Kick-off: row-straddling weeding robot, first prototypes

We need a wheeled robot that straddles a vegetable bed and pulls single weeds with a gripping tool, so that nobody has to hoe by hand between young plants. The buyer is an integrator of farm automation. They fit each machine to one grower's field and will shift cameras, computer and tools on it many times, with hand tools. We build two a year.

**Field**
- Beds are 1.3 m wide, with 0.4 m wheel tracks between them. The crop stands up to 200 mm tall.
- Slopes reach 10°. Working speed is at least 0.25 m/s.
- On the bare headland the robot must turn on the spot and also move sideways to the next bed.
- It works in dry, dusty weather, with gusts to 15 m/s. It is parked under cover.

**Weeding**
- It covers a strip 600 mm wide in one pass.
- The tool enters the soil by 15 mm, pulls with 30 N, carries 1 kg and lifts clear of the crop.
- The integrator's other tools bolt on with four M4 screws on a 40 mm circle.
- Direct sun must stay off the ground that the cameras see.

**Power and computing**
- Three hours of weeding on a charge, from a 120 V outlet.
- The image software runs on an ordinary desktop computer with a graphics card. The robot carries and feeds it.

**Safety**
- A stop button within reach from each wheel track, and a radio stop. No single fault may defeat a stop.
- With the power gone, the robot holds on the slope and the tool does not drop.

**Transport**
- Under 200 kg. It stands on a 2.3 m by 2.3 m trailer bed with its wheels in any position, and is no taller than 1.5 m.

Processes and suppliers are open.

## Design

**What the bed dictates**

The bed leaves me a tunnel 1.3 m wide and 200 mm high that nothing may enter except the tool and soft strips against the sun. Everything else stands over it or in the tracks. I allow 140 kg in the specification, but adding up the pieces gives about 164 kg with wiring, so I size with 164 kg. That is 402 N on each wheel, and 1.2 kN in a rut at 3 g.

Climbing 10° takes 164 × 9.81 × sin 10° = 279 N. Soft soil at a rolling coefficient of 0.15 adds about 240 N. I need some 520 N at the tyres.

The simplest chassis has four fixed wheels and skids round. With wheels 1,443 mm apart along the travel and 1,570 mm across it, turning on the spot drags the tyres sideways: 0.8 × 1,609 N × 0.72 m = 927 N·m. Drives that give 650 N at 0.785 m make only 510 N·m, so it would stall, and it could never move sideways. I steer all four legs by ±90°. At about 43° they turn the robot on the spot, and at 90° it crabs.

The frame is a portal on those legs. Welded tube would be lighter for its stiffness, but every moved camera would then need a drill or a welder. I take aluminium profile with 8 mm slots, 35 x 70 mm for side rails and beams and 35 x 35 mm for deck rails, posts and braces. At two a year it needs little more than a saw, a drill and a tap. The deck's underside is at 820 mm, and three knee braces stiffen each corner.

**Reaching the weed**

A gantry would carry a ram about 0.8 m long below the deck, with its rails in the dust and at least one motor riding along. A delta arm keeps its three motors on the deck and moves only about 2.5 kg. Its upper arms are 230 mm long, and its carbon rods 730 mm between ball centres. With the tips 20 mm deep and 300 mm off centre, the farthest arm and its rods must span √(375² + 793²) = 877 mm of the 960 mm available. The rods then lean at most 24° sideways, and their ball joints allow 35°.

For torque I add 30 N of pull, 10 N of payload and 25 N of moving weight. If one arm took it all through a rod leaning 35°, its shoulder would need 65 / cos 35° × 0.23 = 18 N·m.

The third arm's rods sweep the middle of the deck, so the beam under the arm ends there, and a short rail ties that end to the next beam.

Two stainless claws on meshing pinions do the gripping. The servo is rated at 5 N·m, and its current limit is set to 8 N·m. Shared by two claws at 50 mm from their pivots, the rated torque presses 50 N on each rubber pad. At a friction of 0.5 the pads hold 50 N. The pinions run in a closed acetal case, because soil would ruin them in the open.

**One gearmotor for eleven axes**

Wheels, legs and shoulders all need less than 22 N·m at low speed, so I buy one size: a closed-loop stepper on a 20:1 planetary gearbox, with 22 N·m rated and 36 N·m peak. Its driver sits inside, so one cable brings both power and data.

- Wheels: 4 × 22 / 0.135 = 652 N against 520 N. At 120°/s the 270 mm tyre runs at 0.28 m/s.
- Steering: scrubbing a standing tyre takes about 2/3 × 0.8 × 402 N × 0.05 m = 11 N·m. A wheel with twice its share of weight needs 21 N·m, within the 36 N·m peak.
- Shoulders: 18 N·m against 22 N·m.

Wheels and shoulders get spring-applied brakes, worth 30 N·m at the output. Four wheels then hold 889 N.

**Keeping the drive out of the crop**

A gearmotor in line with the axle would lie at 135 mm, with its underside 100 mm above the soil and its body far out to one side. I lift it above the tyre instead, with its shaft at 334 mm, and run an 06B chain down to the axle with 15 teeth at both ends. The chain pulls with 22 / 0.0229 = 960 N, and with 1,570 N at peak. That is a heavy side load at mid shaft, so the braked gearbox is specified for 2,500 N there, with tapered rollers.

The wheel stands exactly under its steering axis, on a gooseneck of 3/4 inch pipe and bought elbows. Bearings and chain lie on the outer side, over the track. At 3 g the pipe sees 1,206 N × 110 mm / 1,266 mm³ = 105 MPa, within S355. The 20 mm C45 axle overhangs its first bearing by 84 mm, which gives 129 MPa. Neither sum holds the side loads at the soil, which have a lever of 312 mm to the neck, or fatigue at the welds and the axle's step. Both must be worked out before release. A welded strut takes the chain's pull from the motor tray down to the axle's plate.

The chains run in the dust, over the track where people walk, and open ones could draw in fingers. So each has a closed guard: a 2 mm aluminium plate behind it and a printed nylon cover over it. Two M4 screws inside the chain's loop hold both, one in the edge of the axle's plate and one in a lug welded under the tray. With a square edge the cover would reach 233 mm from the steering axis and strike the rear walls, which begin at 231.5 mm. Cut back by 16 mm, it turns within 225 mm. It leaves the motor 11 mm to slide, enough for 1.5% of wear, and then the chain is replaced.

The steering column runs in two pillow blocks 300 mm apart on a 10 mm leg plate. A collar passes the robot's weight from the lower one to the fork, so the gearbox carries none of it. Slotted spring pins carry the steering torque without play. A dog on the coupling sleeve meets a steel stop at ±96°.

**Shade, supply and stopping**

Foam board, 16 mm thick, makes the roof, skirts and walls. A 15 m/s gust lifts the roof by about 1.67 m² × 138 Pa × 1.5 = 345 N, or 25 N at each of 14 flanged bushes. On the 530 mm² of foam under a flange that is 0.05 MPa.

Two 12.8 V, 50 Ah LiFePO4 batteries in series hold 1,280 Wh. At an estimated mean of 13 A, or 333 W, they last 3.8 hours on paper and about 3.5 in use. An inverter-charger feeds the computer with 120 V and takes the charging cord.

Two contactors in series cut the motors. Each stop opens both the feed and the return of their coils. Mirror contacts block the start if one contactor has welded. The computer stays on.

Cables run along the profiles on clip-in mounts. Each drive cable hangs in a loop at its leg, so that the leg can turn through its full range.

**Building and servicing it**

Slot nuts go into the profiles first, then deck, leg plates, posts and braces. Forks are welded in a jig, and their sockets are reamed afterwards, since welding pulls the bore. Each steering motor drops into its stub, which centres it before its flange screws are tightened. The computer's shelf, the arm and the power shelf follow, then walls and roof. The leads from the batteries to the control box are fastened in the box first and on the batteries last. The guard's plate goes on before the sprockets, and its cover after the chain. A chain is tensioned by sliding its motor in the tray's slots, with the cover off.

**Check against the brief**

I release the model below only once the sums left open are done, and with five changes that it still lacks: the boards and strips against the sun, the tubes behind the boards, housings for the computer, inverter and router, room for the third arm, and a second contact in the precharge.

- Bed and tracks: met. Tyres stand 1,472 mm apart inside, and the chain guards end 984 mm from the middle, where the track ends at 1,050 mm.
- Crop of 200 mm: met by all hard parts. The lowest board across the path is at 290 mm, and the tips lift to 250 mm. Only the sun strips brush the plants, which is to be tested.
- Strip of 600 mm and 15 mm depth: met by geometry, with 20 mm of depth. The strip's middle lies 250 mm to one side of the bed's middle.
- 30 N and 1 kg: met on paper near the centre; to be tested at the strip's edges.
- Speed: met, 0.28 m/s. Slope: met on paper; soft soil to be tested.
- Turning and crabbing: met on bare ground. The rear boards hang to 180 mm, so it must not crab over a crop.
- Three hours: met on the estimated load; to be tested.
- Charging from 120 V, the desktop computer and the tool's bolt circle: met. The cord draws 4 A, the computer takes 360 W of the inverter's 500 W, and the platform has four M4 threads on 40 mm.
- Sun: missed. The front is open, and so are gaps above the left skirt and between both skirts and the rear legs. The right skirt's foot is 375 mm up and 221 mm from the soil camera's axis, so sun below arctan(375 / 221) = 59° shines in under it. Two lamps help. Opaque boards must close the gaps, and soft strips must hang from all boards to the soil, with the stop button, the isolator, the fans, the arm and the legs left free. The row camera hangs under the long deck rail and looks down, since ahead it would see open ground. Until the strips hang, it still sees some past the foot of the right skirt.
- Gusts of 15 m/s: not shown for the roof until its foam has a stated strength and its bending between the rafters is worked out, to be tested for the sloping wall, which only tape holds, and missed for skirts and rear walls, whose foam bears about 8 m/s. Those must be taken off in stronger wind until aluminium tubes back them for a 15 m/s gust, which loads them (15 / 8)² = 3.5 times as hard. The new boards against the sun need the same backing, and the tubes' spacing and fixings have to be worked out together with them.
- Stops: provided towards both tracks and by radio; fault behaviour to be tested. One fault can still defeat them: a welded precharge relay would feed the motors past both contactors, through its 2 A fuse. That path needs a second, separately driven contact. Holding without power: met, 889 N against 279 N, and the shoulders are braked with 30 N·m against 18 N·m.
- Mass: met at 140 kg specified, and also at the 164 kg I count plus 0.9 kg of chain guards. That leaves 35 kg for the housings, tubes and boards still to come.
- Size: met. With legs at any angle it stays within 1.90 x 2.06 m, and it is 1.30 m tall.
- Hand tools: met for the frame; the forks are welded.

There are two more weak spots, and both stay open. At full lift the third arm could meet the computer's shelf, and only software, which isn't in the model, would keep the tool out of the front right corner. The shelf must be moved or cut back until the arm clears it. The computer has no housing of its own against the dust, so the brief's dusty weather is missed there. It needs one with a filtered fan, sized for its heat and clear of the third arm. The inverter, with its two fans, and the router stand just as open and need the same.

design.py (build123d, millimetres) builds the pieces and their assembly, and ends with product, the parts list, where each made piece names the folder of its shop programs. Part 1 of 5:

FILE: design.py
"""Row-straddling weeding robot: a portal of slotted profile on four steered legs, with a delta arm."""
import math
from collections import defaultdict, namedtuple
from functools import cache

from build123d import *


X, Y, Z = Vector(1, 0, 0), Vector(0, 1, 0), Vector(0, 0, 1)
BOTH = (-1, 1)
STANDING = (Align.CENTER, Align.CENTER, Align.MIN)
PITCH = {3: 0.5, 4: 0.7, 5: 0.8, 6: 1, 8: 1.25, 10: 1.5, 12: 1}  # M12 is the sensors' fine thread
LEAD_IN = 0.5
EDGE_BREAK = 0.3  # chamfered on large plates and round open profile ends, brushed in their slots and on the hood's blank
SLIP = 0.02  # a ground shaft is this much under its reamed bore
WASHER, SMALL_WASHER = (6.4, 12, 1.6), (4.3, 9, 0.8)  # ISO 7089 M6 and M4

# Light slotted profile with the standard 8 mm slot; the upper arms are 20 series with a 6 mm slot
BAR, BEAM = 35, 70
LIP, CORE_HOLE, CORNER_CELL, CORNER_WALL = 2.5, 6.8, 4.5, 1.5
SLOT = [(0, 4.1), (LIP, 4.1), (LIP, 10), (6.3, 10), (11.5, 4.8)]  # depth, half width
ARM_BAR, ARM_CORE_HOLE = 20, 4.2
ARM_SLOT = [(0, 3.1), (1.8, 3.1), (1.8, 5.5), (3.3, 5.5), (6, 2.8)]

# Frame
DECK = 890
SOFFIT = DECK - BEAM
SLOT_ROWS = (DECK - BAR / 2, SOFFIT + BAR / 2)
SPAN = 1280
INNER_X, RAIL_X, OUTER_X = SPAN / 2, (SPAN + BAR) / 2, SPAN / 2 + BAR
RAIL_LENGTH, RAIL_START = 1900, -1045
POST_Y, POST_LENGTH = 770, 380
ARM_BEAM_Y = -195
SHELF_BEAM_Y = 200
BEAM_YS = (-POST_Y, ARM_BEAM_Y, SHELF_BEAM_Y, POST_Y)
DECK_RAIL_XS = (-130, 470)
SHORT_RAIL_LENGTH, LONG_RAIL_LENGTH = POST_Y + ARM_BEAM_Y - BAR, POST_Y + SHELF_BEAM_Y - BAR
ARM_BEAM_LENGTH, ARM_RAIL_X = INNER_X, -25  # the beam stops short of the third arm's rods, and a rail carries its end
ARM_RAIL_LENGTH = SHELF_BEAM_Y - ARM_BEAM_Y - BAR
KEY_HOLE = 7  # lets a hexagon key through to a screw's head in the far slot
LONG_BRACE, SIDE_BRACE, SHORT_BRACE = 350, 280, 148  # corner to the middle of each mitre
BRACE_SEAT, BRACE_HEEL, BRACE_COUNTERBORE = 9, 9, 13  # each washer sits on the profile's core
FRAME_ANGLE, FRAME_ANGLE_SCREW = (60, 40, 6, 30), 45  # long leg, short leg, wall, length
TIE_MOUNT = (18, 18, 6)
SERVO_LEAD = 5  # three twisted cores, tied to the third shoulder's gearbox
MAST_X, MAST_Y, MAST_LENGTH = -10, BAR - POST_Y, 480
CAMERA_POST_X, CAMERA_POST_LENGTH, CAMERA_POST_SCREW = 89, 320, 20
ROOF_POST_X = 100
ROOF_BAR_Y, ROOF_BAR_START, ROOF_BAR_LENGTH, REAR_BAR_LENGTH = MAST_Y + BAR, -345, 865, 670
RAFTER, RAFTER_XS = (25, 1.5, POST_Y - ROOF_BAR_Y - BAR), (-330, 310)  # square, wall, length; they lie clear of the raised arms

# Foam boards and shelves
FOAM, FOAM_HOLE, PLY = 16, 15, 12
ROUTED_CORNER = 6
BUSH_FLANGE, BUSH_D, BUSH_BORE, BUSH_BARREL, BUSH_LENGTH = 30, 14, 8.5, FOAM - 0.5, FOAM + 2  # the barrel takes the screw's force
EAVES = 1204
ROOF_X, ROOF_Y = (-460, 548), (-850, POST_Y + BAR / 2 + FOAM)
ROOF_POST_LENGTH = EAVES - BAR - DECK
ROOF_SCREW_XS, REAR_BAR_SCREW_X = (-320, 80, 480), sum(RAFTER_XS) / 2
RAFTER_BOLT_YS = [(ROOF_BAR_Y + POST_Y) / 2 + 260 * k for k in range(-2, 3)]  # a 15 m/s gust lifts 25 N at each bush, 0.05 MPa on the foam
ROOF_TAPE = (28, 0.3)  # lap, thickness
REAR_WALL_WIDTH, REAR_WALL_FOOT = 490, 180
REAR_WALL_SCREWS = [(60, SLOT_ROWS[0]), (440, SLOT_ROWS[0]), (460, SOFFIT - LONG_BRACE + INNER_X - 460)]
SKIRT_START, SKIRT_NOTCH = -712, (-590, 420)  # the notch clears the turning tray
LEFT_SKIRT, RIGHT_SKIRT = (465, 290, 943), (375, 375, DECK)  # rear edge, foot, top
SKIRT_SCREWS = [(-600, SLOT_ROWS[1]), (-140, SLOT_ROWS[1]), (320, SLOT_ROWS[1]), (-660, SOFFIT - SIDE_BRACE + POST_Y - BAR / 2 - 660)]
SLOPE, SLOPE_Y = 21, (-700, 590)
SHELF_TOP = DECK + PLY
POWER_SHELF = [(2 - OUTER_X, -212), (-400, -212), (-400, 182), (-170, 182), (-170, 787), (-INNER_X, 787), (-INNER_X, 655), (2 - OUTER_X, 655)]
POWER_SHELF_SCREWS = [(-610, POST_Y), (-200, POST_Y), (-200, SHELF_BEAM_Y)]
TIE_HOLE, TIE_BRIDGE = 6.6, 18
SHELF_TIES = {  # a cable tie goes through two holes, one at each side of the cable: x, y, the cable's heading
    "front fan": (-222, 325, 270), "deck fan": (-192, 280, 270), "trunk 1": (-340, 260, 180), "trunk 2": (-560, 255, 180), "rear 1": (-350, 738, 180), "rear 2": (-540, 738, 180)}
COMPUTER_SHELF_X, COMPUTER_SHELF_Y = (-170, 490), (-738, -425)
COMPUTER_SHELF_SCREWS = [(x, y) for x in DECK_RAIL_XS for y in (-700, -560)]
COMPUTER_SHELF_TIE_XS = (412, 82)  # holes by its rear edge, for the ties of the mains cord
BOX_WINDOW, COMPUTER_WINDOW = (245, 370), (205, 220)  # in the shelves, under the control box and the computer

# Gearmotor, from the gearbox's face backward
GEAR_RATIO, RATED_TORQUE, PEAK_TORQUE = 20, 22, 36  # from 1.2 N m running and 2 N m holding, at 92 %
RATED_SPEED = 120  # degrees a second: four wheels pull 650 N at 0.28 m/s, and half of that at 0.5 m/s
NOSE_END, RING_END, FLANGE_END, MOTOR_END, TERMINAL_END = 14, 62, 100, 182, 192
GEARBOX_D, FLANGE, FLANGE_HOLES, MOTOR = 66, 70, 56, 66
BRAKE = 22  # on wheels and shoulders, spring-applied: its 1.5 N m gives 30 N m at the output, 890 N at four tyres
OUTPUT_D, OUTPUT_LENGTH, OUTPUT_KEY, OUTPUT_KEYWAY = 14, 40, 5, 9.3  # DIN 6885
OUTPUT_THREAD = (5, 12)  # DIN 332 centre hole
POWER_SOCKET_X, INPUT_SOCKET_X = -14, 12
SHAFT_HEIGHT = 50
BRACKET_SHEET, BRACKET_WIDTH = 3, 94
BRACKET_LINE = [(-55.5, 26), (-55.5, 1.5), (-1.5, 1.5), (-1.5, 88)]  # middle of the sheet
BRACKET_HOLES = [(s * 38, y) for s in BOTH for y in (-19, -38)]
FLANGE_SCREWS = [(a * FLANGE_HOLES / 2, b * FLANGE_HOLES / 2) for a in BOTH for b in BOTH]

# Steering column
PLATE, PLATE_WIDTH, PLATE_Z = 10, 140, (430, 955)
PLATE_RAIL_SCREW, PLATE_POST_SCREW_ZS = 52, (450, 640)
PLATE_TIE, TRAY_TIE_X = (54, 640), 8  # cable ties at both ends of the drive cable's loop
BLOCK_HEIGHT, BLOCK_BOLTS, BLOCK_FOOT = 36.5, 105, 15  # UCP205
BLOCK_ZS, BLOCK_BOSS, NIPPLE_ANGLE = (480, 780), 70, 56
RACE_D, RACE_Z, RACE_SCREW = 34, (-14.3, 19.8), 16
LEG_X, LEG_Y = OUTER_X + PLATE + BLOCK_HEIGHT, 785
STEER_FACE, STEER_RANGE = 818, 90
SHAFT_D, SLEEVE_D, SOCKET_D = 25, 32, 44
SHAFT_BORE = 17
STUB_Z, SLEEVE_Z, SHAFT_Z = (710, 812), (570, 760), (362, 635)
STUB_RELIEF = (19.5, 60)  # chip room under the keyway
STUB_BOLT_Z, SHAFT_BOLT_Z, SOCKET_BOLT_ZS = 725, 600, (377, 423)
SPRING_PIN = (8, 0.75, 1.5)  # ISO 13337: diameter, wall, chamfer. It fills a drilled hole without play, and its M6 cross bolt goes through it
SOCKET_HOLES = list(zip((SPRING_PIN[0], 6.6), SOCKET_BOLT_ZS))  # only the lower one locates the fork
SOCKET_Z, SOCKET_DEPTH, SOCKET_VENT = (349, 436), 76, 18
COLLAR = (35, 26, BLOCK_ZS[0] + RACE_Z[0] - SOCKET_Z[1])  # outside, bore, length
STRAP_Z, STRAP_SCREW, STRAP_WALL, STRAP_FOOT = 896, 56, 3.5, (10, 134, 27)  # the feet: thickness, span, height
STRAP_FLOOR, STRAP_BORE, STRAP_POCKET, STRAP_HOLE = 6, GEARBOX_D + 1, FLANGE + 2, 5.8  # the gearbox's flange is screwed down on the floor
STRAP_CORNER = 7.5
HOME_Z, HOME_GAP = 675, 24
SENSOR_ANGLE = (30, 50, 5, 30)  # foot, upright, wall, length
SENSOR_REACH, SENSOR_LENGTH = 43, 65
SENSOR_SCREWS = [(20, -8), (20, 8)]
LIMIT_SENSOR, LIMIT_Y, LIMIT_SCREW = (62, 24, 30), 41, 23
LIMIT_FACE, LIMIT_SLOT = 8, 3  # the sensor is set in its slots to switch at 93 degrees
FLAG, FLAG_STEM, FLAG_SPACER, FLAG_SCREWS = (30, 24, 2), 12, 8, (-35, -23)  # 3 mm off the limit sensor at 90 degrees, within its 2 mm from 93, 0.6 mm at the stop
DOG_CHORD, DOG_HEIGHT = 7.5, 13  # the sleeve ends in a dog, which meets either side of the stop's nose
STOP_BASE, STOP_NOSE, STOP_PLATE, STOP_SCREW = (12, 62), 12, 12, 22
STEER_STOP = 180 - math.degrees(math.acos(2 * DOG_CHORD / SLEEVE_D) + math.asin(STOP_NOSE / SLEEVE_D))

# Fork and wheel, with the chain toward -y and the motor toward +x
TYRE_D, TYRE_WIDTH, RIM_D, BEAD_D, LUGS = 270, 96, 155, 127, 18
AXLE_Z = TYRE_D / 2
PIPE_D, PIPE_WALL = 26.9, 3.2  # 3/4 inch heavy pipe
ELBOW_Z, ELBOW_SEAT, ELBOW_FACE, ELBOW_D = 312, 20, 33, 38
NECK = 110
AXLE_BLOCK_HEIGHT, AXLE_BLOCK_BOLTS, AXLE_BLOCK_FOOT = 28, 80, 10  # KP004
AXLE_BLOCK_YS, AXLE_RACE_D, AXLE_RACE, AXLE_RACE_SCREW = (-84, -150), 28, (-8, 17), 13.5
HUB_PLATE, HUB_PLATE_WIDTH, HUB_PLATE_Y = 8, 104, (-163, -71)
HUB_PLATE_TOP = AXLE_Z + AXLE_BLOCK_HEIGHT + HUB_PLATE
NECK_PIPE, DOWN_PIPE = NECK - 2 * ELBOW_SEAT, ELBOW_Z - ELBOW_SEAT - HUB_PLATE_TOP + HUB_PLATE
PILOT_PLAY = 0.3  # down pipe and tray post go through holes in their plates, flush below
AXLE_D, AXLE_Y, AXLE_THREAD, CENTRE_HOLE = 20, (-186, 27), (8, 21), 6
AXLE_KEY, AXLE_KEY_LENGTH, KEY_SEAT, AXLE_KEYWAY = 6, 18, 6.5, 12.8  # DIN 6885
WHEEL_HUB_Y, AXLE_KEY_YS = (-40, 28), (-167, -12)
AXLE_COLLAR_D, AXLE_COLLAR_Y = 25, (AXLE_BLOCK_YS[0] - AXLE_RACE[0], WHEEL_HUB_Y[0])  # the wheel bolt clamps the hub against it
CIRCLIP, CIRCLIP_GROOVE, CIRCLIP_Y = 1.2, (19, 1.3), -179  # DIN 471 for a 20 mm shaft, outside the sprocket
TRAY_TOP, TRAY_SHEET, TRAY_X = 284, 3, (-45, 160)
TRAY_LINE = [(-162, 1.5), (51.5, 1.5), (51.5, 119)]
TRAY_COLLAR = 54  # it rings the lower elbow, and is welded all round
PIPE_BOSS = (33.7, 12)  # 1 inch pipe, round the down pipe's foot
TENSION = (-3, 23)  # travel of the motor in its slots
TRAY_WINDOW = (48, 64)  # round the motor's terminal and plug over all that travel
TRAY_HOLES, UPRIGHT_HOLE, UPRIGHT_SLOT = [(149, -115), (149, -77)], (-28, 49), (134, 84)
TRAY_SCREWS, TRAY_SLOT = [(-35, -62), (10, -152)], (-35, -32)
TRAY_POST = (20, 2, 143)  # square, wall, length; the chain strut is of the same tube
STRUT_X, STRUT_Y = (16, 86), -148
STRUT_RISE = TRAY_TOP - TRAY_SHEET - HUB_PLATE_TOP
STRUT_LEAN = math.degrees(math.atan2(STRUT_X[1] - STRUT_X[0], STRUT_RISE))
STRUT_LENGTH = STRUT_RISE / math.cos(math.radians(STRUT_LEAN))
CHAIN_PITCH, ROLLER_D, TEETH, LINKS = 9.525, 6.35, 15, 60  # ISO 606 06B-1
CHAIN_Y = -175
DRIVE_FACE_Y = CHAIN_Y + OUTPUT_LENGTH / 2  # the chain pulls at the middle of the shaft, with 960 N at rated torque, 1310 N when the brake sets and 1570 N at peak
SPROCKET_HUB, SPROCKET_SCREW = 34, 11.5
PITCH_R = CHAIN_PITCH / 2 / math.sin(math.pi / TEETH)
CHAIN_CENTRES = (LINKS - TEETH) / 2 * CHAIN_PITCH
DRIVE_Z = TRAY_TOP + SHAFT_HEIGHT
DRIVE_X = math.sqrt(CHAIN_CENTRES ** 2 - (DRIVE_Z - AXLE_Z) ** 2)
GUARD_LUG = (16, 12, 12)
GUARD_SCREWS = [(z - AXLE_Z) / (DRIVE_Z - AXLE_Z) for z in (HUB_PLATE_TOP - HUB_PLATE / 2, TRAY_TOP - TRAY_SHEET - GUARD_LUG[2] / 2)]  # shares of the way from axle to motor
GUARD_SPOTS = [(share * CHAIN_CENTRES, 0) for share in GUARD_SCREWS]
GUARD_PLATE, GUARD_HOLE, GUARD_NOTCH = 2, 40, 7  # the notch lets in the axle sprocket's set screw
GUARD_Z = (-24, HUB_PLATE_Y[0] - CHAIN_Y - GUARD_PLATE)  # the cover's face and rim, from the chain's middle
GUARD_R, GUARD_WALL, GUARD_CORNER = 41, 2, 16  # the motor can slide out 11 mm; the corner turns past the rear walls
GUARD_POST, GUARD_SEAT = 14, -15

# Delta arm; in an arm's own frame x points outward and y along the shoulder's axis
ARM_CENTRE, ARM_HEADINGS = (-157, -250), (110, 230, 350)
ARM_POSE, ARM_RANGE = (-12, 8, -90), (-90, 102)  # degrees below level
ARM_BASE, ARM_BASE_WINDOW = 8, 76
SHOULDER_R, SHOULDER_Z, SHOULDER_FACE = 120, DECK + ARM_BASE + SHAFT_HEIGHT, OUTPUT_LENGTH - ARM_BAR / 2
ARM_BASE_SECTOR = [(106, -56), (106, -15), (80, -15), (80, 24), (170, 24), (170, 96)]
ARM_BASE_SCREWS = [(-268, ARM_BEAM_Y), (-30, ARM_BEAM_Y), (DECK_RAIL_XS[0], -295), (DECK_RAIL_XS[0], -350)]
ARM_SENSOR = (88, -14)
VANE_R, VANE_SHEET, VANE_SPAN = 42, 2, 80  # it covers the sensor whenever the arm is over 23 degrees up, so homing knows its way
VANE_SCREWS = [(0, -13), (0, 13)]
UPPER_ARM, UPPER_ARM_Z = 230, (25, 243)
HUB_R, HUB_TONGUE, HUB_FILLET, HUB_SCREWS = 19, 66, 5.5, (36, 56)
FOREARM, ROD_GAP, WRIST_R = 730, 84, 45  # it digs a strip 840 wide, and 740 wide in a 40 mm hollow
STUD_REACH, EYE_REACH = 14, 22
CROSS_PIN_D, CROSS_PIN_LENGTH, CROSS_PIN_THREAD = 10, ROD_GAP - 2 * STUD_REACH, (5, 10)
DOG_POINT = (3.5, 2.5)  # ISO 4028 M5; it centres a cross pin by the hole in its middle
ROD_D, ROD_BORE, INSERT_FLANGE, INSERT_LENGTH, BOND_LINE = 12, 10, 8, 23, 0.05
ROD_TUBE = FOREARM - 2 * (EYE_REACH + INSERT_FLANGE)
WRIST_BLOCK, WRIST_HEIGHT, WRIST_SCREW = (20, 30, 30), 20, 9
PLATFORM, TOOL_CIRCLE = 5, 40
TOOL_HOLES = [(TOOL_CIRCLE / 2 * math.cos(math.radians(a)), TOOL_CIRCLE / 2 * math.sin(math.radians(a))) for a in range(45, 360, 90)]

# Gripper, from the platform's underside
GRIPPER_SHEET, GRIPPER_BEND, GRIPPER_WIDTH = 4, 5, 96
GRIPPER_LINE = [(-24, -2), (48, -2), (48, -97)]
GRIPPER_FACE = GRIPPER_LINE[1][0] - GRIPPER_SHEET / 2
CLAW_MODULE, CLAW_TEETH, CLAW_BACKLASH, PINION_WIDTH = 2, 19, 0.1, 6
CLAW_SHEET, CLAW_LENGTH, CLAW_EYE = 5, 82, 26
CLAW_X, CLAW_Z = CLAW_MODULE * CLAW_TEETH / 2, -68
CLAW_OPENING, CLAW_SQUEEZE = 15, 1  # degrees each: 45 mm between the tips; the pads meet before the servo's travel ends
JAW, DIG = (20, 30, 3, 24), 20  # tee: web, flange, wall, length. The tips dig in this far before the jaws reach the soil
JAW_PAD, RIB, RIB_PITCH = 3, 1.5, 4
JAW_FACE, JAW_Y = CLAW_X - JAW_PAD + RIB / 2 - 0.05, DIG + JAW[3] / 2 - CLAW_LENGTH
JAW_HOLES = [(-12, -6), (-12, 6)]
CLAW_HOLES = [(JAW_FACE + x, JAW_Y + y) for x, y in JAW_HOLES]
TOOL_LENGTH = WRIST_HEIGHT + PLATFORM - CLAW_Z + CLAW_LENGTH
SERVO, SERVO_OFFSET, HORN_CIRCLE, HORN_Z = (65, 30, 48), -16.5, 18, (13, 18)
SERVO_HOLES = [(SERVO_OFFSET + a * 37.5, b * 8.5) for a in BOTH for b in BOTH]
GEAR_CASE, GEAR_POCKET, GEAR_POCKET_CORNER = (GRIPPER_WIDTH, 54, 22), (86, 44, 17.5), 14  # the frame and the servo close it behind
CASE_BOSS, CASE_DEPTH, CASE_SCREWS = 28, 40, [(a * 43, b * 22) for a in BOTH for b in BOTH]
PIVOT_JOURNAL, PIVOT_PLAY, PIVOT_FLATS, PIVOT_THREAD, END_PLAY = 16, 0.08, 10, (6, 12), 0.1  # the arm's peak forces press 13 MPa on the bores
PIVOT_START, CLAW_STANDOFF = GEAR_POCKET[2] - END_PLAY - PINION_WIDTH, CASE_DEPTH + END_PLAY
PIVOT_SHOULDER = CLAW_STANDOFF - PIVOT_START
PIVOT_LENGTH = PIVOT_SHOULDER + CLAW_SHEET - 0.2
DRIVE_HOLE = (5.6, 3.5)  # the heads of the horn's four screws stand in these, so the servo gives torque and bears no claw

# Electrical equipment
HOOD_X, HOOD_WIDTH, HOOD_HEIGHT, HOOD_SHEET = -540, 222, 183, 2
HOOD_LINE = [(-207, 1), (-179, 1), (-179, HOOD_HEIGHT - 1), (184, HOOD_HEIGHT - 1), (184, 1), (212, 1)]
HOOD_SCREWS = [(s * 80, y) for s in BOTH for y in (ARM_BEAM_Y, SHELF_BEAM_Y)]
HOOD_VENT, HOOD_VENT_Z = (80, 2), 161
HOOD_TIES = [(x, 165) for x in (-98, TIE_BRIDGE - 98, 98)]  # for the ties of the inverter's leads; the plus lead lies between two
EDGE_TRIM, EDGE_TRIM_WALL, EDGE_TRIM_Y = (8, 150), 1.5, 100  # depth, length; where the plus lead crosses the hood's edge
BATTERY, BATTERY_YS, BATTERY_POCKET = (195, 130, 156), (-105, 110), (199, 134, 5)  # the pockets take BCI size U1 at its largest
BATTERY_POSTS = [(-78, 42), (78, 42)]  # plus, minus
BATTERY_BAR, BATTERY_BOLT = (10, 20, 240), 20  # two threaded rods between the batteries draw it down
HOOD_EARTH, FRAME_EARTH_XS = (99, 150), (-315, -345, -375)  # bare metal under each lug
INVERTER, INVERTER_Y = (168, 280, 82), -36
INVERTER_POST, INVERTER_POST_ZS, INVERTER_FAN_X = 14, (62, 20), 44
INVERTER_SCREWS = [(a * 93, b * 110) for a in BOTH for b in BOTH]
ROUTER, ROUTER_AT = (120, 84, 20), (-552, -135)
COMPUTER, COMPUTER_AT = (310, 292, 152), (247, -720)  # middle of its connector panel's foot
COMPUTER_FEET = [(a * 120, y) for a in BOTH for y in (40, 250)]
SUPPLY_BAY, COMPUTER_FAN = ((-148, -88), (24, 130)), (-22, 88)
COMPUTER_PORT_XS, COMPUTER_PORT_Z = (-66, -44, -22, 0, 22), 22
SUPPLY, SUPPLY_AT = (72, 150, 156), (44, -535)
SUPPLY_FEET = [(0, -55), (0, 55)]
STOP_BOX, STOP_X, STOP_BOX_SCREW_ZS = (30, 28, 72), -497, (12, 60)
STOP_SHEET, STOP_FOOT, STOP_FOOT_SCREW = 4, (60, 22), 23  # a slap of 150 N bends the bracket to 105 MPa
STOP_BOX_Z = 2 * STOP_SHEET
STOP_LINE = [(-STOP_BOX[1] / 2, STOP_SHEET / 2), ((STOP_BOX[1] + STOP_SHEET) / 2, STOP_SHEET / 2), ((STOP_BOX[1] + STOP_SHEET) / 2, STOP_BOX_Z + STOP_BOX[2])]
STATION, STATION_X, STATION_SCREW, STATION_BUTTONS = (68, 106, 53), -565, 62, (20, -28)  # stop and start, on the rear beam
CABLE_STRAP_XS = (-455, -384, -252, -229, -206)
RECEIVER, RECEIVER_AT = (56, 56, 42), (-352, -547)
RADIO, RADIO_AT = (48, 72, 28), (-340, 212)
CAMERA, CAMERA_SCREW, LAMP, LAMP_SCREW = (30, 30, 32), 23, (30, 150, 20), 84
LAMP_ATS, ROW_CAMERA_Y = [(DECK_RAIL_XS[1], -60), (250, SHELF_BEAM_Y)], 120

# Control box behind the batteries, from the middle of its underside
BOX, BOX_AT, BOX_WALL, BOX_LID, BOX_CORNER = (300, 400, 120), (-440, 510), 3, 15, 18
GASKET, GASKET_GROOVE = (1.4, 2), (2.1, 1.6)  # width, height
BOX_FEET, LID_SCREWS, CHASSIS_SCREWS = ([(a * x, b * y) for a in BOTH for b in BOTH] for x, y in ((138, 210), (140, 190), (88, 165)))
CHASSIS, CHASSIS_Z = (280, 350, 3), 10
BOARD, BOARD_AT, BOARD_SPACER = (340, 120, 1.6), (37, 15), 8  # the board's x runs along the box's y
SOCKET_PITCH = 29
BOARD_HOLES = [(s * k * SOCKET_PITCH, -36) for s in BOTH for k in (0.5, 2.5, 4.5)] + [(x, 54) for x in (-150, -60, 12, 114)]
MOTORS = ["front left steering", "front left drive", "front right steering", "front right drive", "shoulder 1", "shoulder 2", "shoulder 3",
          "rear left steering", "rear left drive", "rear right steering", "rear right drive"]
BOARD_SOCKETS = {name: (f"J{k}", (k - 6) * SOCKET_PITCH, -50) for k, name in enumerate(MOTORS, 1)} | {  # what each feeds: reference, x, y
    "front stop": ("J12", -112, -18), "rear stop": ("J13", 130, -18), "radio": ("J14", -138, -18), "charger": ("J15", -138, 10), "coil 1": ("J16", 112, 0),
    "router": ("J17", -138, -4), "supply": ("J18", 35, 50), "contactor": ("J19", 98, 20), "servo": ("J20", -72, -18), "lamp 1": ("J21", -28, -18), "lamp 2": ("J22", 0, -18),
    "coil 2": ("J23", 138, 20)}
BOARD_USB = (-BOARD[0] / 2, 30, 3.6)
GLAND_ROWS, GLAND_THREAD, GLAND_PITCH = (38, 86), 8, 1.5
ENTRIES = {  # a gland for each cable: thread, place, the way out
    **{name: (16, (BOX[0] / 2, BOARD_AT[1] + BOARD_SOCKETS[name][1], GLAND_ROWS[0]), X) for name in MOTORS},
    **{name: (12, (BOX[0] / 2, BOARD_AT[1] + BOARD_SOCKETS[name][1], GLAND_ROWS[1]), X) for name in ("front stop", "servo", "lamp 1", "lamp 2")},
    **{name: (d, (x, -BOX[1] / 2, GLAND_ROWS[0]), -Y) for name, d, x in (("battery plus", 16, -115), ("battery minus", 16, -60), ("inverter minus", 12, -28))},
    **{name: (d, (x, -BOX[1] / 2, GLAND_ROWS[1]), -Y) for name, d, x in (("inverter plus", 16, -115), ("frame bond", 12, -28), ("charger", 12, 10), ("router", 12, 40), ("radio", 12, 70))},
    "rear stop": (12, (50, BOX[1] / 2, GLAND_ROWS[1]), Y),
    "controller": (16, (BOARD_AT[0] - BOARD_USB[1], -BOX[1] / 2, CHASSIS_Z + CHASSIS[2] + BOARD_SPACER + BOARD_USB[2]), -Y)}  # split, to close round a cable with moulded plugs
CONTACTOR_YS, CONTACTOR_LINK = (90, 136), (2, 15)  # two in series, joined by a copper bar
SWITCHGEAR = [("Main fuse", -115, -118, 0), ("Bus bar", -60, -118, 0), *[("Contactor", -88, y, 90) for y in CONTACTOR_YS]]  # x, y, heading
SWITCHGEAR_SCREW, STUD_Y, STUD_TOP, EAR, LUG = 45, 28, 20, 3, 1.2
STUDS = {"Main fuse": [(0, -STUD_Y), (-13, STUD_Y), (13, STUD_Y)], "Isolator": [(a * 14, b * 14) for b in BOTH for a in BOTH],
         "Contactor": [(0, -STUD_Y), (0, STUD_Y)], "Bus bar": [(0, y) for y in (-30, -10, 10, 30)]}
ISOLATOR_SEAT, ISOLATOR_HOLE = Plane((BOX_WALL - BOX[0] / 2, 0, 62), x_dir=Y, z_dir=X), 44
ISOLATOR_SCREWS = [(a * 24, b * 24) for a in BOTH for b in BOTH]
CONTACTOR = (44, 32, 58)
LINK_LENGTH = CONTACTOR_YS[1] - CONTACTOR_YS[0] + CONTACTOR_LINK[1]

# A drilled hole: its mouth, direction, diameter, depth, and how it is finished ("blind", "tap", "blind tap", "core tap", "ream", "sink")
Bore = namedtuple("Bore", "at along d depth finish", defaults=[""])


def tapped_cores(length, ys=(0,)):
    return [Bore((0, y, z), (0, 0, way), 8, 24, "core tap") for y in ys for z, way in ((0, 1), (length, -1))]


def cross_holes(d, width, zs, ys=(0,), finish=""):
    return [Bore((width / 2, y, z), (-1, 0, 0), d, width, finish) for z in zs for y in ys]


def plate_holes(d, thickness, spots, finish="tap"):
    return [Bore((x, y, thickness), (0, 0, -1), d, thickness, finish) for x, y in spots]


def turned(spots, degrees):
    c, s = math.cos(math.radians(degrees)), math.sin(math.radians(degrees))
    return [(x * c - y * s, x * s + y * c) for x, y in spots]


def four_on(circle):
    return [turned([(circle / 2, 0)], a)[0] for a in range(0, 360, 90)]


def side_hole(d, outside, z, finish="", depth=None):
    return Bore((0, -outside / 2, z), (0, 1, 0), d, depth or outside, finish)


CORES = (-BAR / 2, BAR / 2)
ARM_RAIL_HOLES = cross_holes(KEY_HOLE, BAR, [INNER_X + ARM_RAIL_X], CORES)
BORES = {
    "side rail": cross_holes(KEY_HOLE, BAR, [y - RAIL_START for y in BEAM_YS], CORES),
    "front beam": tapped_cores(SPAN, CORES) + cross_holes(KEY_HOLE, BAR, [INNER_X + x for x in DECK_RAIL_XS], CORES[1:]),
    "arm beam": tapped_cores(ARM_BEAM_LENGTH, CORES)[::2] + ARM_RAIL_HOLES + cross_holes(KEY_HOLE, BAR, [INNER_X + DECK_RAIL_XS[0]], CORES[1:]),
    "shelf beam": tapped_cores(SPAN, CORES) + ARM_RAIL_HOLES + cross_holes(KEY_HOLE, BAR, [INNER_X + DECK_RAIL_XS[1]], CORES[1:]),
    "rear beam": tapped_cores(SPAN, CORES) + [side_hole(KEY_HOLE, BEAM, INNER_X + ROOF_POST_X)],
    "arm rail": tapped_cores(ARM_RAIL_LENGTH, CORES),
    "short rail": tapped_cores(SHORT_RAIL_LENGTH),
    "long rail": tapped_cores(LONG_RAIL_LENGTH),
    "roof post": tapped_cores(ROOF_POST_LENGTH),
    "rear roof bar": [side_hole(KEY_HOLE, BAR, ROOF_POST_X - ROOF_BAR_START)],
    "rafter": cross_holes(6.6, RAFTER[0], (FRAME_ANGLE_SCREW, RAFTER[2] - FRAME_ANGLE_SCREW), [(RAFTER[0] - BAR) / 2])
    + [side_hole(6.6, RAFTER[0], y - ROOF_BAR_Y - BAR / 2) for y in RAFTER_BOLT_YS],
    "contactor link": cross_holes(6.6, CONTACTOR_LINK[0], (CONTACTOR_LINK[1] / 2, LINK_LENGTH - CONTACTOR_LINK[1] / 2)),
    "mast": cross_holes(KEY_HOLE, BAR, [z - SOFFIT for z in (*SLOT_ROWS, EAVES - BAR / 2)]) + [side_hole(9, BAR, z) for z in (305, 445)],
    "camera post": cross_holes(KEY_HOLE, BAR, [z - DECK + CAMERA_POST_LENGTH for z in SLOT_ROWS]),
    "leg plate": plate_holes(6, PLATE, [(s * STRAP_SCREW, STRAP_Z - PLATE_Z[0]) for s in BOTH])
    + plate_holes(6, PLATE, [(s * STOP_SCREW, SLEEVE_Z[0] + STOP_PLATE / 2 - PLATE_Z[0]) for s in BOTH])
    + plate_holes(4, PLATE, [(s * LIMIT_Y, STUB_BOLT_Z + t * LIMIT_SCREW - PLATE_Z[0]) for s in BOTH for t in BOTH])
    + plate_holes(4, PLATE, [(s * (HOME_GAP + SENSOR_REACH - u), HOME_Z + v - PLATE_Z[0]) for s in BOTH for u, v in SENSOR_SCREWS])
    + plate_holes(6.6, PLATE, [(s * PLATE_RAIL_SCREW, z - PLATE_Z[0]) for s in BOTH for z in SLOT_ROWS], "")
    + plate_holes(6.6, PLATE, [(LEG_Y - POST_Y, z - PLATE_Z[0]) for z in PLATE_POST_SCREW_ZS] + [(PLATE_TIE[0], PLATE_TIE[1] - PLATE_Z[0])], ""),
    "motor strap": [Bore((BLOCK_HEIGHT, s * STRAP_SCREW, STRAP_Z - STEER_FACE - RING_END), (-1, 0, 0), 6.6, STRAP_FOOT[0]) for s in BOTH],
    "steering stub": cross_holes(SPRING_PIN[0], SHAFT_D, [STUB_BOLT_Z - STUB_Z[0]]),
    "coupling sleeve": cross_holes(SPRING_PIN[0], SLEEVE_D, [STUB_BOLT_Z - SLEEVE_Z[0]])
    + [side_hole(SPRING_PIN[0], SLEEVE_D, SHAFT_BOLT_Z - SLEEVE_Z[0]), side_hole(6, SLEEVE_D, HOME_Z - SLEEVE_Z[0], "tap")]
    + [Bore((SLEEVE_D / 2, 0, STUB_BOLT_Z + z - SLEEVE_Z[0]), (-1, 0, 0), 5, 6, "tap") for z in FLAG_SCREWS],
    "steering shaft": [side_hole(d, SHAFT_D, z - SHAFT_Z[0]) for d, z in (*SOCKET_HOLES, (SPRING_PIN[0], SHAFT_BOLT_Z))],
    "steering stop": [Bore((BLOCK_HEIGHT, s * STOP_SCREW, STOP_PLATE / 2), (-1, 0, 0), 6.4, STOP_BASE[0]) for s in BOTH],
    "fork socket": [side_hole(d, SOCKET_D, z - ELBOW_Z - ELBOW_SEAT) for d, z in SOCKET_HOLES],
    "angle bracket": [Bore((FRAME_ANGLE_SCREW, 0, 0), (0, 1, 0), 6.6, FRAME_ANGLE[2]), Bore((0, BAR / 2, 0), (1, 0, 0), 6.6, FRAME_ANGLE[2])],
    "hub plate": plate_holes(8, HUB_PLATE, [(s * AXLE_BLOCK_BOLTS / 2, y + NECK) for s in BOTH for y in AXLE_BLOCK_YS])
    + [Bore((s * GUARD_SCREWS[0] * DRIVE_X, HUB_PLATE_Y[0] + NECK, HUB_PLATE / 2), (0, 1, 0), 4, 9, "blind tap") for s in BOTH],
    "guard lug": [Bore((0, 0, 0), (0, 1, 0), 4, GUARD_LUG[1], "tap")],
    "sensor bracket": [Bore((0, BLOCK_HEIGHT, 0), (1, 0, 0), 12, SENSOR_ANGLE[2], "tap")]
    + [Bore((u, 0, v), (0, 1, 0), 4.5, SENSOR_ANGLE[2]) for u, v in SENSOR_SCREWS],
    "arm base": [b for a in ARM_HEADINGS for b in plate_holes(6, ARM_BASE, turned([(SHOULDER_R + x, SHOULDER_FACE + RING_END + y) for x, y in BRACKET_HOLES], a))]
    + [b for a in ARM_HEADINGS for b in plate_holes(4, ARM_BASE, turned([(ARM_SENSOR[0] + v, ARM_SENSOR[1] - SENSOR_REACH + u) for u, v in SENSOR_SCREWS], a))]
    + plate_holes(6.6, ARM_BASE, [(x - ARM_CENTRE[0], y - ARM_CENTRE[1]) for x, y in ARM_BASE_SCREWS], "sink"),
    "arm hub": [Bore((x, -HUB_R, 0), (0, 1, 0), 5.5, HUB_R - ARM_BAR / 2) for x in HUB_SCREWS] + [Bore((-HUB_R, 0, 0), (1, 0, 0), 5, 13, "tap")]
    + [Bore((x, y, ARM_BAR / 2), (0, 0, -1), 4, 10, "blind tap") for x, y in VANE_SCREWS],
    "cross pin": cross_holes(DOG_POINT[0] + 0.1, CROSS_PIN_D, [CROSS_PIN_LENGTH / 2]),
    "upper arm": cross_holes(CROSS_PIN_D, ARM_BAR, [UPPER_ARM - UPPER_ARM_Z[0]], finish="ream")
    + [Bore((0, 0, UPPER_ARM_Z[1] - UPPER_ARM_Z[0]), (0, 0, -1), 5, 10, "tap")],
    "wrist block": [side_hole(CROSS_PIN_D, WRIST_BLOCK[1], WRIST_HEIGHT, "ream"), Bore((0, 0, WRIST_BLOCK[2]), (0, 0, -1), 5, 6, "tap")]
    + [Bore((0, s * WRIST_SCREW, 0), (0, 0, 1), 4, 9, "blind tap") for s in BOTH],
    "platform": plate_holes(4, PLATFORM, TOOL_HOLES)
    + [b for a in (0, 120, 240) for b in plate_holes(4.5, PLATFORM, turned([(WRIST_R, s * WRIST_SCREW) for s in BOTH], a), "sink")],
    "gripper frame": [Bore((CLAW_X + x, GRIPPER_FACE, CLAW_Z + z), (0, 1, 0), 4, GRIPPER_SHEET, "tap") for x, z in SERVO_HOLES],
    "jaw": [Bore((x, JAW[2] / 2, z), (0, -1, 0), 3.2, JAW[2]) for x, z in JAW_HOLES],
    "claw": plate_holes(3.2, CLAW_SHEET, CLAW_HOLES, ""),
    "claw pivot": [Bore((x, y, 0), (0, 0, 1), *DRIVE_HOLE, "blind") for x, y in four_on(HORN_CIRCLE)],
    "battery bar": cross_holes(6.6, BATTERY_BAR[0], [BATTERY_BAR[2] / 2 + s * BATTERY_BOLT for s in BOTH]),
    "box chassis": plate_holes(4, CHASSIS[2], [(x + u, y + v) for _, x, y, heading in SWITCHGEAR for u, v in turned([(0, s * SWITCHGEAR_SCREW) for s in BOTH], heading)])
    + plate_holes(3, CHASSIS[2], [(BOARD_AT[0] + x, BOARD_AT[1] + y) for x, y in turned(BOARD_HOLES, 90)]),
}
SINK = {4.5: 9.2, 6.6: 13.7}  # ISO 15065 countersinks, by clearance hole


# ---------------------------------------------------------------- features that pieces share

def rod(d, z0, z1, mode=Mode.ADD):
    """A cylinder along z."""
    with Locations((0, 0, z0)):
        Cylinder(d / 2, z1 - z0, align=STANDING, mode=mode)


def block(xs, ys, zs, mode=Mode.ADD):
    """A box between two values of x, y and z."""
    with Locations(tuple(sum(pair) / 2 for pair in (xs, ys, zs))):
        Box(*(abs(b - a) for a, b in (xs, ys, zs)), mode=mode)


def outline(points, mode=Mode.ADD):
    """A polygon through points given either way round."""
    area = sum(a[0] * b[1] - a[1] * b[0] for a, b in zip(points, points[1:] + points[:1]))
    Polygon(*(points if area > 0 else points[::-1]), align=None, mode=mode)


def spun(points, mode=Mode.ADD):
    """A body of revolution about z through (radius, z) points."""
    with BuildSketch(Plane.XZ) as section:
        outline(points)
    revolve(section.sketch, Axis.Z, mode=mode)


def hexagon(flats, z0, z1, mode=Mode.ADD):
    with BuildSketch(Plane.XY.offset(z0)) as section:
        RegularPolygon(flats / 2, 6, major_radius=False)
    extrude(section.sketch, z1 - z0, mode=mode)


def case(size, radius, z0=0):
    """A box with rounded upright edges, centred on z."""
    with BuildSketch(Plane.XY.offset(z0)) as plan:
        RectangleRounded(size[0], size[1], radius)
    extrude(plan.sketch, size[2])


def tap_drill(d):
    return round(d - PITCH[d] + 0.01, 1)


def drilled(bores):
    """Cuts holes. A blind one ends in the drill's point, three pitches below its thread."""
    for bore in bores:
        with Locations(Plane(bore.at, z_dir=bore.along)):
            rod(bore.d, 0, bore.depth, Mode.SUBTRACT)
            if bore.finish == "sink":
                Cone(SINK[bore.d] / 2, bore.d / 2, (SINK[bore.d] - bore.d) / 2, align=STANDING, mode=Mode.SUBTRACT)
            if "blind" in bore.finish:
                core, floor = (tap_drill(bore.d), bore.depth + 3 * PITCH[bore.d]) if "tap" in bore.finish else (bore.d, bore.depth)
                rod(core, 0, floor, Mode.SUBTRACT)
                with Locations((0, 0, floor)):
                    Cone(core / 2, 0, 0.3 * core, align=STANDING, mode=Mode.SUBTRACT)


def bush(outside, bore, length, edge=LEAD_IN):
    """A round bar or tube from z = 0 with all its edges chamfered."""
    r, b = outside / 2, bore / 2
    inside = [(b + LEAD_IN, length), (b, length - LEAD_IN), (b, LEAD_IN), (b + LEAD_IN, 0)] if bore else [(0, length), (0, 0)]
    spun([(r - edge, 0), (r, edge), (r, length - edge), (r - edge, length), *inside])


def keyed_bore(d, key, reach, z0, z1):
    rod(d, z0, z1, Mode.SUBTRACT)
    block((0, reach), (-key / 2, key / 2), (z0, z1), Mode.SUBTRACT)


def folded(line, sheet, radius, xs):
    """Sheet bent at right angles along a (y, z) middle line, between two values of x."""
    points = [Vector(*p) for p in line]
    ways = [(b - a).normalized() for a, b in zip(points, points[1:])]
    lefts = [Vector(-w.Y, w.X) * (sheet / 2) for w in ways]
    shifts = [lefts[0], *(a + b for a, b in zip(lefts, lefts[1:])), lefts[-1]]
    with BuildSketch(Plane.YZ.offset(xs[0])) as section:
        outline([tuple(p + s)[:2] for p, s in zip(points, shifts)] + [tuple(p - s)[:2] for p, s in zip(points, shifts)][::-1])
        for corner, shift, a, b in zip(points[1:], shifts[1:], ways, ways[1:]):
            inward = shift * a.cross(b).Z
            fillet(section.vertices().sort_by_distance(corner + inward)[0], radius)
            fillet(section.vertices().sort_by_distance(corner - inward)[0], radius + sheet)
    extrude(section.sketch, xs[1] - xs[0], dir=X)


@cache
def profile(cells=1, size=BAR):
    """The section of slotted profile, one or two cells high."""
    slot, core = (SLOT, CORE_HOLE) if size == BAR else (ARM_SLOT, ARM_CORE_HOLE)
    groove = [(size / 2 - depth, half) for depth, half in slot] + [(size / 2 - depth, -half) for depth, half in slot[::-1]]
    top = (cells - 1) * size / 2
    with BuildSketch() as section:
        RectangleRounded(size, size * cells, 2 if size == BAR else 1.5)
        with GridLocations(0, size, 1, cells):
            Circle(core / 2, mode=Mode.SUBTRACT)
            with PolarLocations(0, 2):
                outline(groove, Mode.SUBTRACT)
        with PolarLocations(top, 2, start_angle=90):
            outline(groove, Mode.SUBTRACT)
        if size == BAR:
            corner = CORNER_CELL + 2 * CORNER_WALL
            with GridLocations(size - corner, size * cells - corner, 2, 2):
                RectangleRounded(CORNER_CELL, CORNER_CELL, 1, mode=Mode.SUBTRACT)
        if cells == 2:
            half = [(4.8, -11.5), (10.3, -6), (15.8, -6), (15.8, 6), (10.3, 6), (4.8, 11.5)]
            outline(half + turned(half, 180), Mode.SUBTRACT)
    return section.sketch


def profile_bar(length, bores=(), cells=1, size=BAR):
    section = profile(cells, size)
    with BuildPart() as bar:
        extrude(section, length)
        drilled(bores)
    return bar.part


def square_tube(side, wall, z0, z1, formed=True):
    """A formed steel tube has round corners, an extruded one sharp ones."""
    with BuildSketch(Plane.XY.offset(z0)) as section:
        for size, radius, mode in ((side, 2 * wall, Mode.ADD), (side - 2 * wall, wall, Mode.SUBTRACT)):
            if formed:
                RectangleRounded(size, size, radius, mode=mode)
            else:
                Rectangle(size, size, mode=mode)
    extrude(section.sketch, z1 - z0)


def angle_bar(size, bores):
    foot, upright, wall, length = size
    with BuildPart() as angle:
        with BuildSketch():
            outline([(0, 0), (foot, 0), (foot, wall), (wall, wall), (wall, upright), (0, upright)])
        extrude(amount=length / 2, both=True)
        drilled(bores)
    return angle.part


def brace_screw_plane(span, end):
    """Where a brace's screw leaves its mitre; z points back toward the head."""
    return Plane((BRACE_HEEL / math.sqrt(2), 0, end * (span - BRACE_HEEL) / math.sqrt(2)), x_dir=(1, 0, -end), z_dir=(-1, 0, -end))


def knee_brace(span):
    section, half = profile(), span / math.sqrt(2)
    with BuildPart() as brace:
        extrude(section, half + BAR, both=True)
        for end in BOTH:
            split(bisect_by=Plane((0, 0, end * half), z_dir=(1, 0, end)), keep=Keep.BOTTOM)
            with Locations(brace_screw_plane(span, end)):
                rod(6.6, -1, BRACE_SEAT, Mode.SUBTRACT)
                rod(BRACE_COUNTERBORE, BRACE_SEAT, BAR + BRACE_SEAT, Mode.SUBTRACT)
    return brace.part


# ---------------------------------------------------------------- frame

def make_side_rail():
    return profile_bar(RAIL_LENGTH, BORES["side rail"], 2)


def make_front_beam():
    return profile_bar(SPAN, BORES["front beam"], 2)


def make_arm_beam():
    return profile_bar(ARM_BEAM_LENGTH, BORES["arm beam"], 2)


def make_shelf_beam():
    return profile_bar(SPAN, BORES["shelf beam"], 2)


def make_rear_beam():
    return profile_bar(SPAN, BORES["rear beam"], 2)


def make_arm_rail():
    return profile_bar(ARM_RAIL_LENGTH, BORES["arm rail"], 2)


def make_short_rail():
    return profile_bar(SHORT_RAIL_LENGTH, BORES["short rail"])


def make_long_rail():
    return profile_bar(LONG_RAIL_LENGTH, BORES["long rail"])


def make_leg_post():
    return profile_bar(POST_LENGTH)


def make_mast():
    return profile_bar(MAST_LENGTH, BORES["mast"])


def make_camera_post():
    return profile_bar(CAMERA_POST_LENGTH, BORES["camera post"])


def make_roof_post():
    return profile_bar(ROOF_POST_LENGTH, BORES["roof post"])


def make_roof_bar():
    return profile_bar(ROOF_BAR_LENGTH)


def make_rear_roof_bar():
    return profile_bar(REAR_BAR_LENGTH, BORES["rear roof bar"])


def make_rafter():
    with BuildPart() as rafter:
        square_tube(*RAFTER[:2], 0, RAFTER[2], formed=False)
        drilled(BORES["rafter"])
    return rafter.part


def make_long_brace():
    return knee_brace(LONG_BRACE)


def make_side_brace():
    return knee_brace(SIDE_BRACE)


def make_short_brace():
    return knee_brace(SHORT_BRACE)


def make_angle_bracket():
    return angle_bar(FRAME_ANGLE, BORES["angle bracket"])


# ---------------------------------------------------------------- boards and shelves

def make_roof():
    with BuildPart() as roof:
        with BuildSketch():
            with Locations((sum(ROOF_X) / 2, sum(ROOF_Y) / 2)):
                Rectangle(ROOF_X[1] - ROOF_X[0], ROOF_Y[1] - ROOF_Y[0])
            with Locations((MAST_X, MAST_Y)):
                RectangleRounded(BAR + 4, BAR + 4, ROUTED_CORNER, mode=Mode.SUBTRACT)
            with Locations(RECEIVER_AT, (REAR_BAR_SCREW_X, POST_Y), *[(x, ROOF_BAR_Y) for x in ROOF_SCREW_XS], *[(x, y) for x in RAFTER_XS for y in RAFTER_BOLT_YS]):
                Circle(FOAM_HOLE / 2, mode=Mode.SUBTRACT)
        extrude(amount=FOAM)
    return roof.part


def make_roof_tape():
    (x0, x1), y0, y1, (lap, film) = ROOF_X, ROOF_Y[0], ROOF_Y[1] - FOAM, ROOF_TAPE
    with BuildPart() as binding:  # folded over the roof's left and front edges
        block((x0 - film, x1), (y0 - film, y1), (-film, FOAM + film))
        block((x0 + lap, x1), (y0 + lap, y1), (-film, FOAM + film), Mode.SUBTRACT)
        block(ROOF_X, ROOF_Y, (0, FOAM), Mode.SUBTRACT)
    return binding.part


def foam_board(corners, screws, notch=None):
    with BuildPart() as board:
        with BuildSketch() as plan:
            outline(corners)
            if notch:
                fillet(plan.vertices().sort_by_distance(notch)[0], ROUTED_CORNER)
            with Locations(*screws):
                Circle(FOAM_HOLE / 2, mode=Mode.SUBTRACT)
        extrude(amount=FOAM)
    return board.part


def skirt(end, foot, top):
    notch_y, notch_z = SKIRT_NOTCH
    return foam_board([(notch_y, foot), (end, foot), (end, top), (SKIRT_START, top), (SKIRT_START, notch_z), SKIRT_NOTCH], SKIRT_SCREWS, SKIRT_NOTCH)


def make_left_skirt():
    return skirt(*LEFT_SKIRT)


def make_right_skirt():
    return skirt(*RIGHT_SKIRT)


def make_rear_wall():
    return foam_board([(0, REAR_WALL_FOOT), (REAR_WALL_WIDTH, REAR_WALL_FOOT), (REAR_WALL_WIDTH, EAVES), (0, EAVES)], REAR_WALL_SCREWS)

def make_sloping_wall():
    half, lean = (EAVES - DECK) / 2 / math.cos(math.radians(SLOPE)), FOAM / 2 * math.tan(math.radians(SLOPE))
    with BuildPart() as wall:
        with BuildSketch(Plane.XZ):
            outline([(-FOAM / 2, lean - half), (FOAM / 2, -lean - half), (FOAM / 2, half - lean), (-FOAM / 2, half + lean)])
        extrude(amount=(SLOPE_Y[1] - SLOPE_Y[0]) / 2, both=True)
    return wall.part


def make_panel_bush():
    bore, barrel, flange = BUSH_BORE / 2, BUSH_D / 2, BUSH_FLANGE / 2
    with BuildPart() as panel_bush:
        spun([(bore, 0), (barrel - LEAD_IN, 0), (barrel, LEAD_IN), (barrel, BUSH_BARREL), (flange, BUSH_BARREL),
              (flange, BUSH_LENGTH - LEAD_IN), (flange - LEAD_IN, BUSH_LENGTH), (bore, BUSH_LENGTH)])
    return panel_bush.part


def make_power_shelf():
    with BuildPart() as shelf:
        with BuildSketch() as plan:
            outline(POWER_SHELF)
            fillet(plan.vertices(), 8)
            with Locations(*POWER_SHELF_SCREWS, *[(HOOD_X + x, y) for x, y in HOOD_SCREWS], *[(HOOD_X, sum(BATTERY_YS) / 2 + s * BATTERY_BOLT) for s in BOTH]):
                Circle(3.3, mode=Mode.SUBTRACT)
            with Locations(*[Pos(x, y) * Rot(0, 0, heading) for x, y, heading in SHELF_TIES.values()]), GridLocations(0, TIE_BRIDGE, 1, 2):
                Circle(TIE_HOLE / 2, mode=Mode.SUBTRACT)
            with Locations(*[(BOX_AT[0] + x, BOX_AT[1] + y) for x, y in BOX_FEET], *[(RADIO_AT[0] + s * SWITCHGEAR_SCREW, RADIO_AT[1]) for s in BOTH]):
                Circle(1.5, mode=Mode.SUBTRACT)
            with Locations(BOX_AT):
                RectangleRounded(*BOX_WINDOW, 20, mode=Mode.SUBTRACT)
        extrude(amount=PLY)
        with BuildSketch(Plane.XY.offset(PLY)):  # pockets that locate the batteries
            with Locations(*[(HOOD_X, y) for y in BATTERY_YS]):
                RectangleRounded(*BATTERY_POCKET[:2], ROUTED_CORNER)
        extrude(amount=-BATTERY_POCKET[2], mode=Mode.SUBTRACT)
    return shelf.part


def make_computer_shelf():
    (x0, x1), (y0, y1) = COMPUTER_SHELF_X, COMPUTER_SHELF_Y
    with BuildPart() as shelf:
        with BuildSketch() as plan:
            outline([(x0, y0), (x1, y0), (x1, y1), (x0, y1)])
            with Locations((MAST_X, MAST_Y)):
                Rectangle(BAR + 8, BAR + 8, mode=Mode.SUBTRACT)
            fillet(plan.vertices(), 8)
            with Locations(*COMPUTER_SHELF_SCREWS, *[(x, y1 - 14) for x in COMPUTER_SHELF_TIE_XS]):
                Circle(3.3, mode=Mode.SUBTRACT)
            for at, feet in ((COMPUTER_AT, COMPUTER_FEET), (SUPPLY_AT, SUPPLY_FEET)):
                with Locations(at), Locations(*feet):
                    Circle(2.25, mode=Mode.SUBTRACT)
            with Locations(COMPUTER_AT), Locations((0, COMPUTER[1] / 2)):
                RectangleRounded(*COMPUTER_WINDOW, 20, mode=Mode.SUBTRACT)
        extrude(amount=PLY)
    return shelf.part


def make_battery_hood():
    with BuildPart() as hood:
        folded(HOOD_LINE, HOOD_SHEET, HOOD_SHEET, (-HOOD_WIDTH / 2, HOOD_WIDTH / 2))
        with Locations(*HOOD_SCREWS):
            rod(7, 0, HOOD_SHEET, Mode.SUBTRACT)
        with Locations(*HOOD_TIES):
            rod(TIE_HOLE, 0, HOOD_HEIGHT, Mode.SUBTRACT)
        with Locations(*[(x, INVERTER_Y + y) for x, y in INVERTER_SCREWS]):
            rod(4.5, 0, HOOD_HEIGHT, Mode.SUBTRACT)
        drilled([Bore((HOOD_EARTH[0], HOOD_LINE[3][0] - HOOD_SHEET / 2, HOOD_EARTH[1]), (0, 1, 0), 6.6, HOOD_SHEET)])
        with BuildSketch(Plane.XZ.offset(-HOOD_LINE[1][0])):
            with Locations((0, HOOD_VENT_Z)), GridLocations(HOOD_VENT[0] + 15, 0, 2, 1):
                SlotOverall(*HOOD_VENT)
        extrude(amount=HOOD_SHEET, both=True, mode=Mode.SUBTRACT)
    return hood.part


def make_battery_bar():
    with BuildPart() as bar:
        Box(*BATTERY_BAR, align=STANDING)
        drilled(BORES["battery bar"])
    return bar.part


def make_contactor_link():
    with BuildPart() as link:
        Box(*CONTACTOR_LINK, LINK_LENGTH, align=STANDING)
        drilled(BORES["contactor link"])
    return link.part


def make_stop_bracket():
    with BuildPart() as bracket:
        folded(STOP_LINE, STOP_SHEET, STOP_SHEET, (-STOP_BOX[0] / 2, STOP_BOX[0] / 2))
        with BuildSketch():
            with Locations((0, STOP_LINE[0][0] + STOP_FOOT[1] / 2)):
                RectangleRounded(*STOP_FOOT, 4)
            with GridLocations(2 * STOP_FOOT_SCREW, 0, 2, 1):
                Circle(3.3, mode=Mode.SUBTRACT)
        extrude(amount=STOP_SHEET)
        drilled([Bore((0, STOP_BOX[1] / 2, STOP_BOX_Z + z), (0, 1, 0), 4.5, STOP_SHEET) for z in STOP_BOX_SCREW_ZS])
    return bracket.part


def make_box_chassis():
    with BuildPart() as chassis:
        with BuildSketch():
            RectangleRounded(*CHASSIS[:2], 5)
            with Locations(*CHASSIS_SCREWS):
                Circle(2.25, mode=Mode.SUBTRACT)
            with Locations((BOARD_AT[0] - 9, 0)):  # windows under the board and the isolator
                RectangleRounded(70, 290, 10, mode=Mode.SUBTRACT)
            with Locations((-77, 0)):
                RectangleRounded(95, 110, 10, mode=Mode.SUBTRACT)
        extrude(amount=CHASSIS[2])
        drilled(BORES["box chassis"])
    return chassis.part


# ---------------------------------------------------------------- steering column

def make_leg_plate():
    height = PLATE_Z[1] - PLATE_Z[0]
    with BuildPart() as plate:
        with BuildSketch():
            with Locations((0, height / 2)):
                RectangleRounded(PLATE_WIDTH, height, 2)
            with Locations(*[(s * BLOCK_BOLTS / 2, z - PLATE_Z[0]) for s in BOTH for z in BLOCK_ZS]):
                Circle(5.5, mode=Mode.SUBTRACT)
        extrude(amount=PLATE)
        drilled(BORES["leg plate"])
    return plate.part


def make_motor_strap():
    inside, (foot, span, height) = STRAP_POCKET / 2, STRAP_FOOT
    outside, heel = inside + STRAP_WALL, BLOCK_HEIGHT - foot
    half = [(BLOCK_HEIGHT, span / 2), (heel, span / 2), (heel, outside), (-outside, outside)]
    with BuildPart() as strap:
        with BuildSketch(Plane.XY.offset(-STRAP_FLOOR)) as plan:
            outline(half + [(x, -y) for x, y in half[::-1]])
            fillet(plan.vertices().sort_by_distance((heel, 0, 0))[:2], STRAP_CORNER)
            fillet(plan.vertices().group_by(Axis.X)[0], 3)
            Circle(STRAP_BORE / 2, mode=Mode.SUBTRACT)
            with Locations(*FLANGE_SCREWS):
                Circle(STRAP_HOLE / 2, mode=Mode.SUBTRACT)
        extrude(amount=STRAP_FLOOR + height)
        with BuildSketch() as pocket:
            outline([(-inside, -inside), (BLOCK_HEIGHT, -inside), (BLOCK_HEIGHT, inside), (-inside, inside)])
            fillet(pocket.vertices().group_by(Axis.X)[0], STRAP_CORNER)
        extrude(amount=height, mode=Mode.SUBTRACT)
        for s in BOTH:  # the feet stand above the heads of the leg plate's screws
            block((0, BLOCK_HEIGHT), (s * outside, s * span), (-STRAP_FLOOR, 0), Mode.SUBTRACT)
        drilled(BORES["motor strap"])
    return strap.part


def make_steering_stub():
    length, (relief, depth), r = STUB_Z[1] - STUB_Z[0], STUB_RELIEF, OUTPUT_D / 2
    with BuildPart() as stub:
        bush(SHAFT_D - SLIP, OUTPUT_D, length, 1)
        spun([(0, 0), (relief / 2, 0), (relief / 2, depth), (0, depth + 0.3 * relief)], Mode.SUBTRACT)
        block((r / 2, OUTPUT_KEYWAY), (-OUTPUT_KEY / 2, OUTPUT_KEY / 2), (0, length), Mode.SUBTRACT)
        drilled(BORES["steering stub"])
    return stub.part


def make_coupling_sleeve():
    with BuildPart() as sleeve:
        bush(SLEEVE_D, SHAFT_D, SLEEVE_Z[1] - SLEEVE_Z[0])
        block((-DOG_CHORD, SLEEVE_D), (-SLEEVE_D, SLEEVE_D), (0, DOG_HEIGHT), Mode.SUBTRACT)
        drilled(BORES["coupling sleeve"])
    return sleeve.part


def make_steering_stop():
    root, tip = BLOCK_HEIGHT - STOP_BASE[0], SHAFT_D / 2 + 0.7
    half = [(BLOCK_HEIGHT, STOP_BASE[1] / 2), (root, STOP_BASE[1] / 2), (root, STOP_NOSE / 2), (tip, STOP_NOSE / 2)]
    with BuildPart() as stop:  # about the steering axis
        with BuildSketch() as plan:
            outline(half + [(x, -y) for x, y in half[::-1]])
            fillet(plan.vertices().sort_by_distance((root, 0, 0))[:2], 3)
        extrude(amount=STOP_PLATE)
        drilled(BORES["steering stop"])
    return stop.part


def make_limit_flag():
    (width, height, sheet), stem = FLAG, FLAG_STEM / 2
    foot = FLAG_SCREWS[0] - stem
    with BuildPart() as flag:
        with BuildSketch() as plan:
            outline([(-stem, foot), (stem, foot), (stem, -height / 2), (width - stem, -height / 2), (width - stem, height / 2), (-stem, height / 2)])
            fillet(plan.vertices(), 2)
            with Locations(*[(0, y) for y in FLAG_SCREWS]):
                Circle(2.65, mode=Mode.SUBTRACT)
        extrude(amount=sheet)
    return flag.part


def make_steering_shaft():
    with BuildPart() as shaft:
        bush(SHAFT_D - SLIP, SHAFT_BORE, SHAFT_Z[1] - SHAFT_Z[0], 1)
        drilled(BORES["steering shaft"])
    return shaft.part


def make_thrust_collar():
    with BuildPart() as collar:
        bush(*COLLAR)
    return collar.part


def make_sensor_bracket():
    return angle_bar(SENSOR_ANGLE, BORES["sensor bracket"])
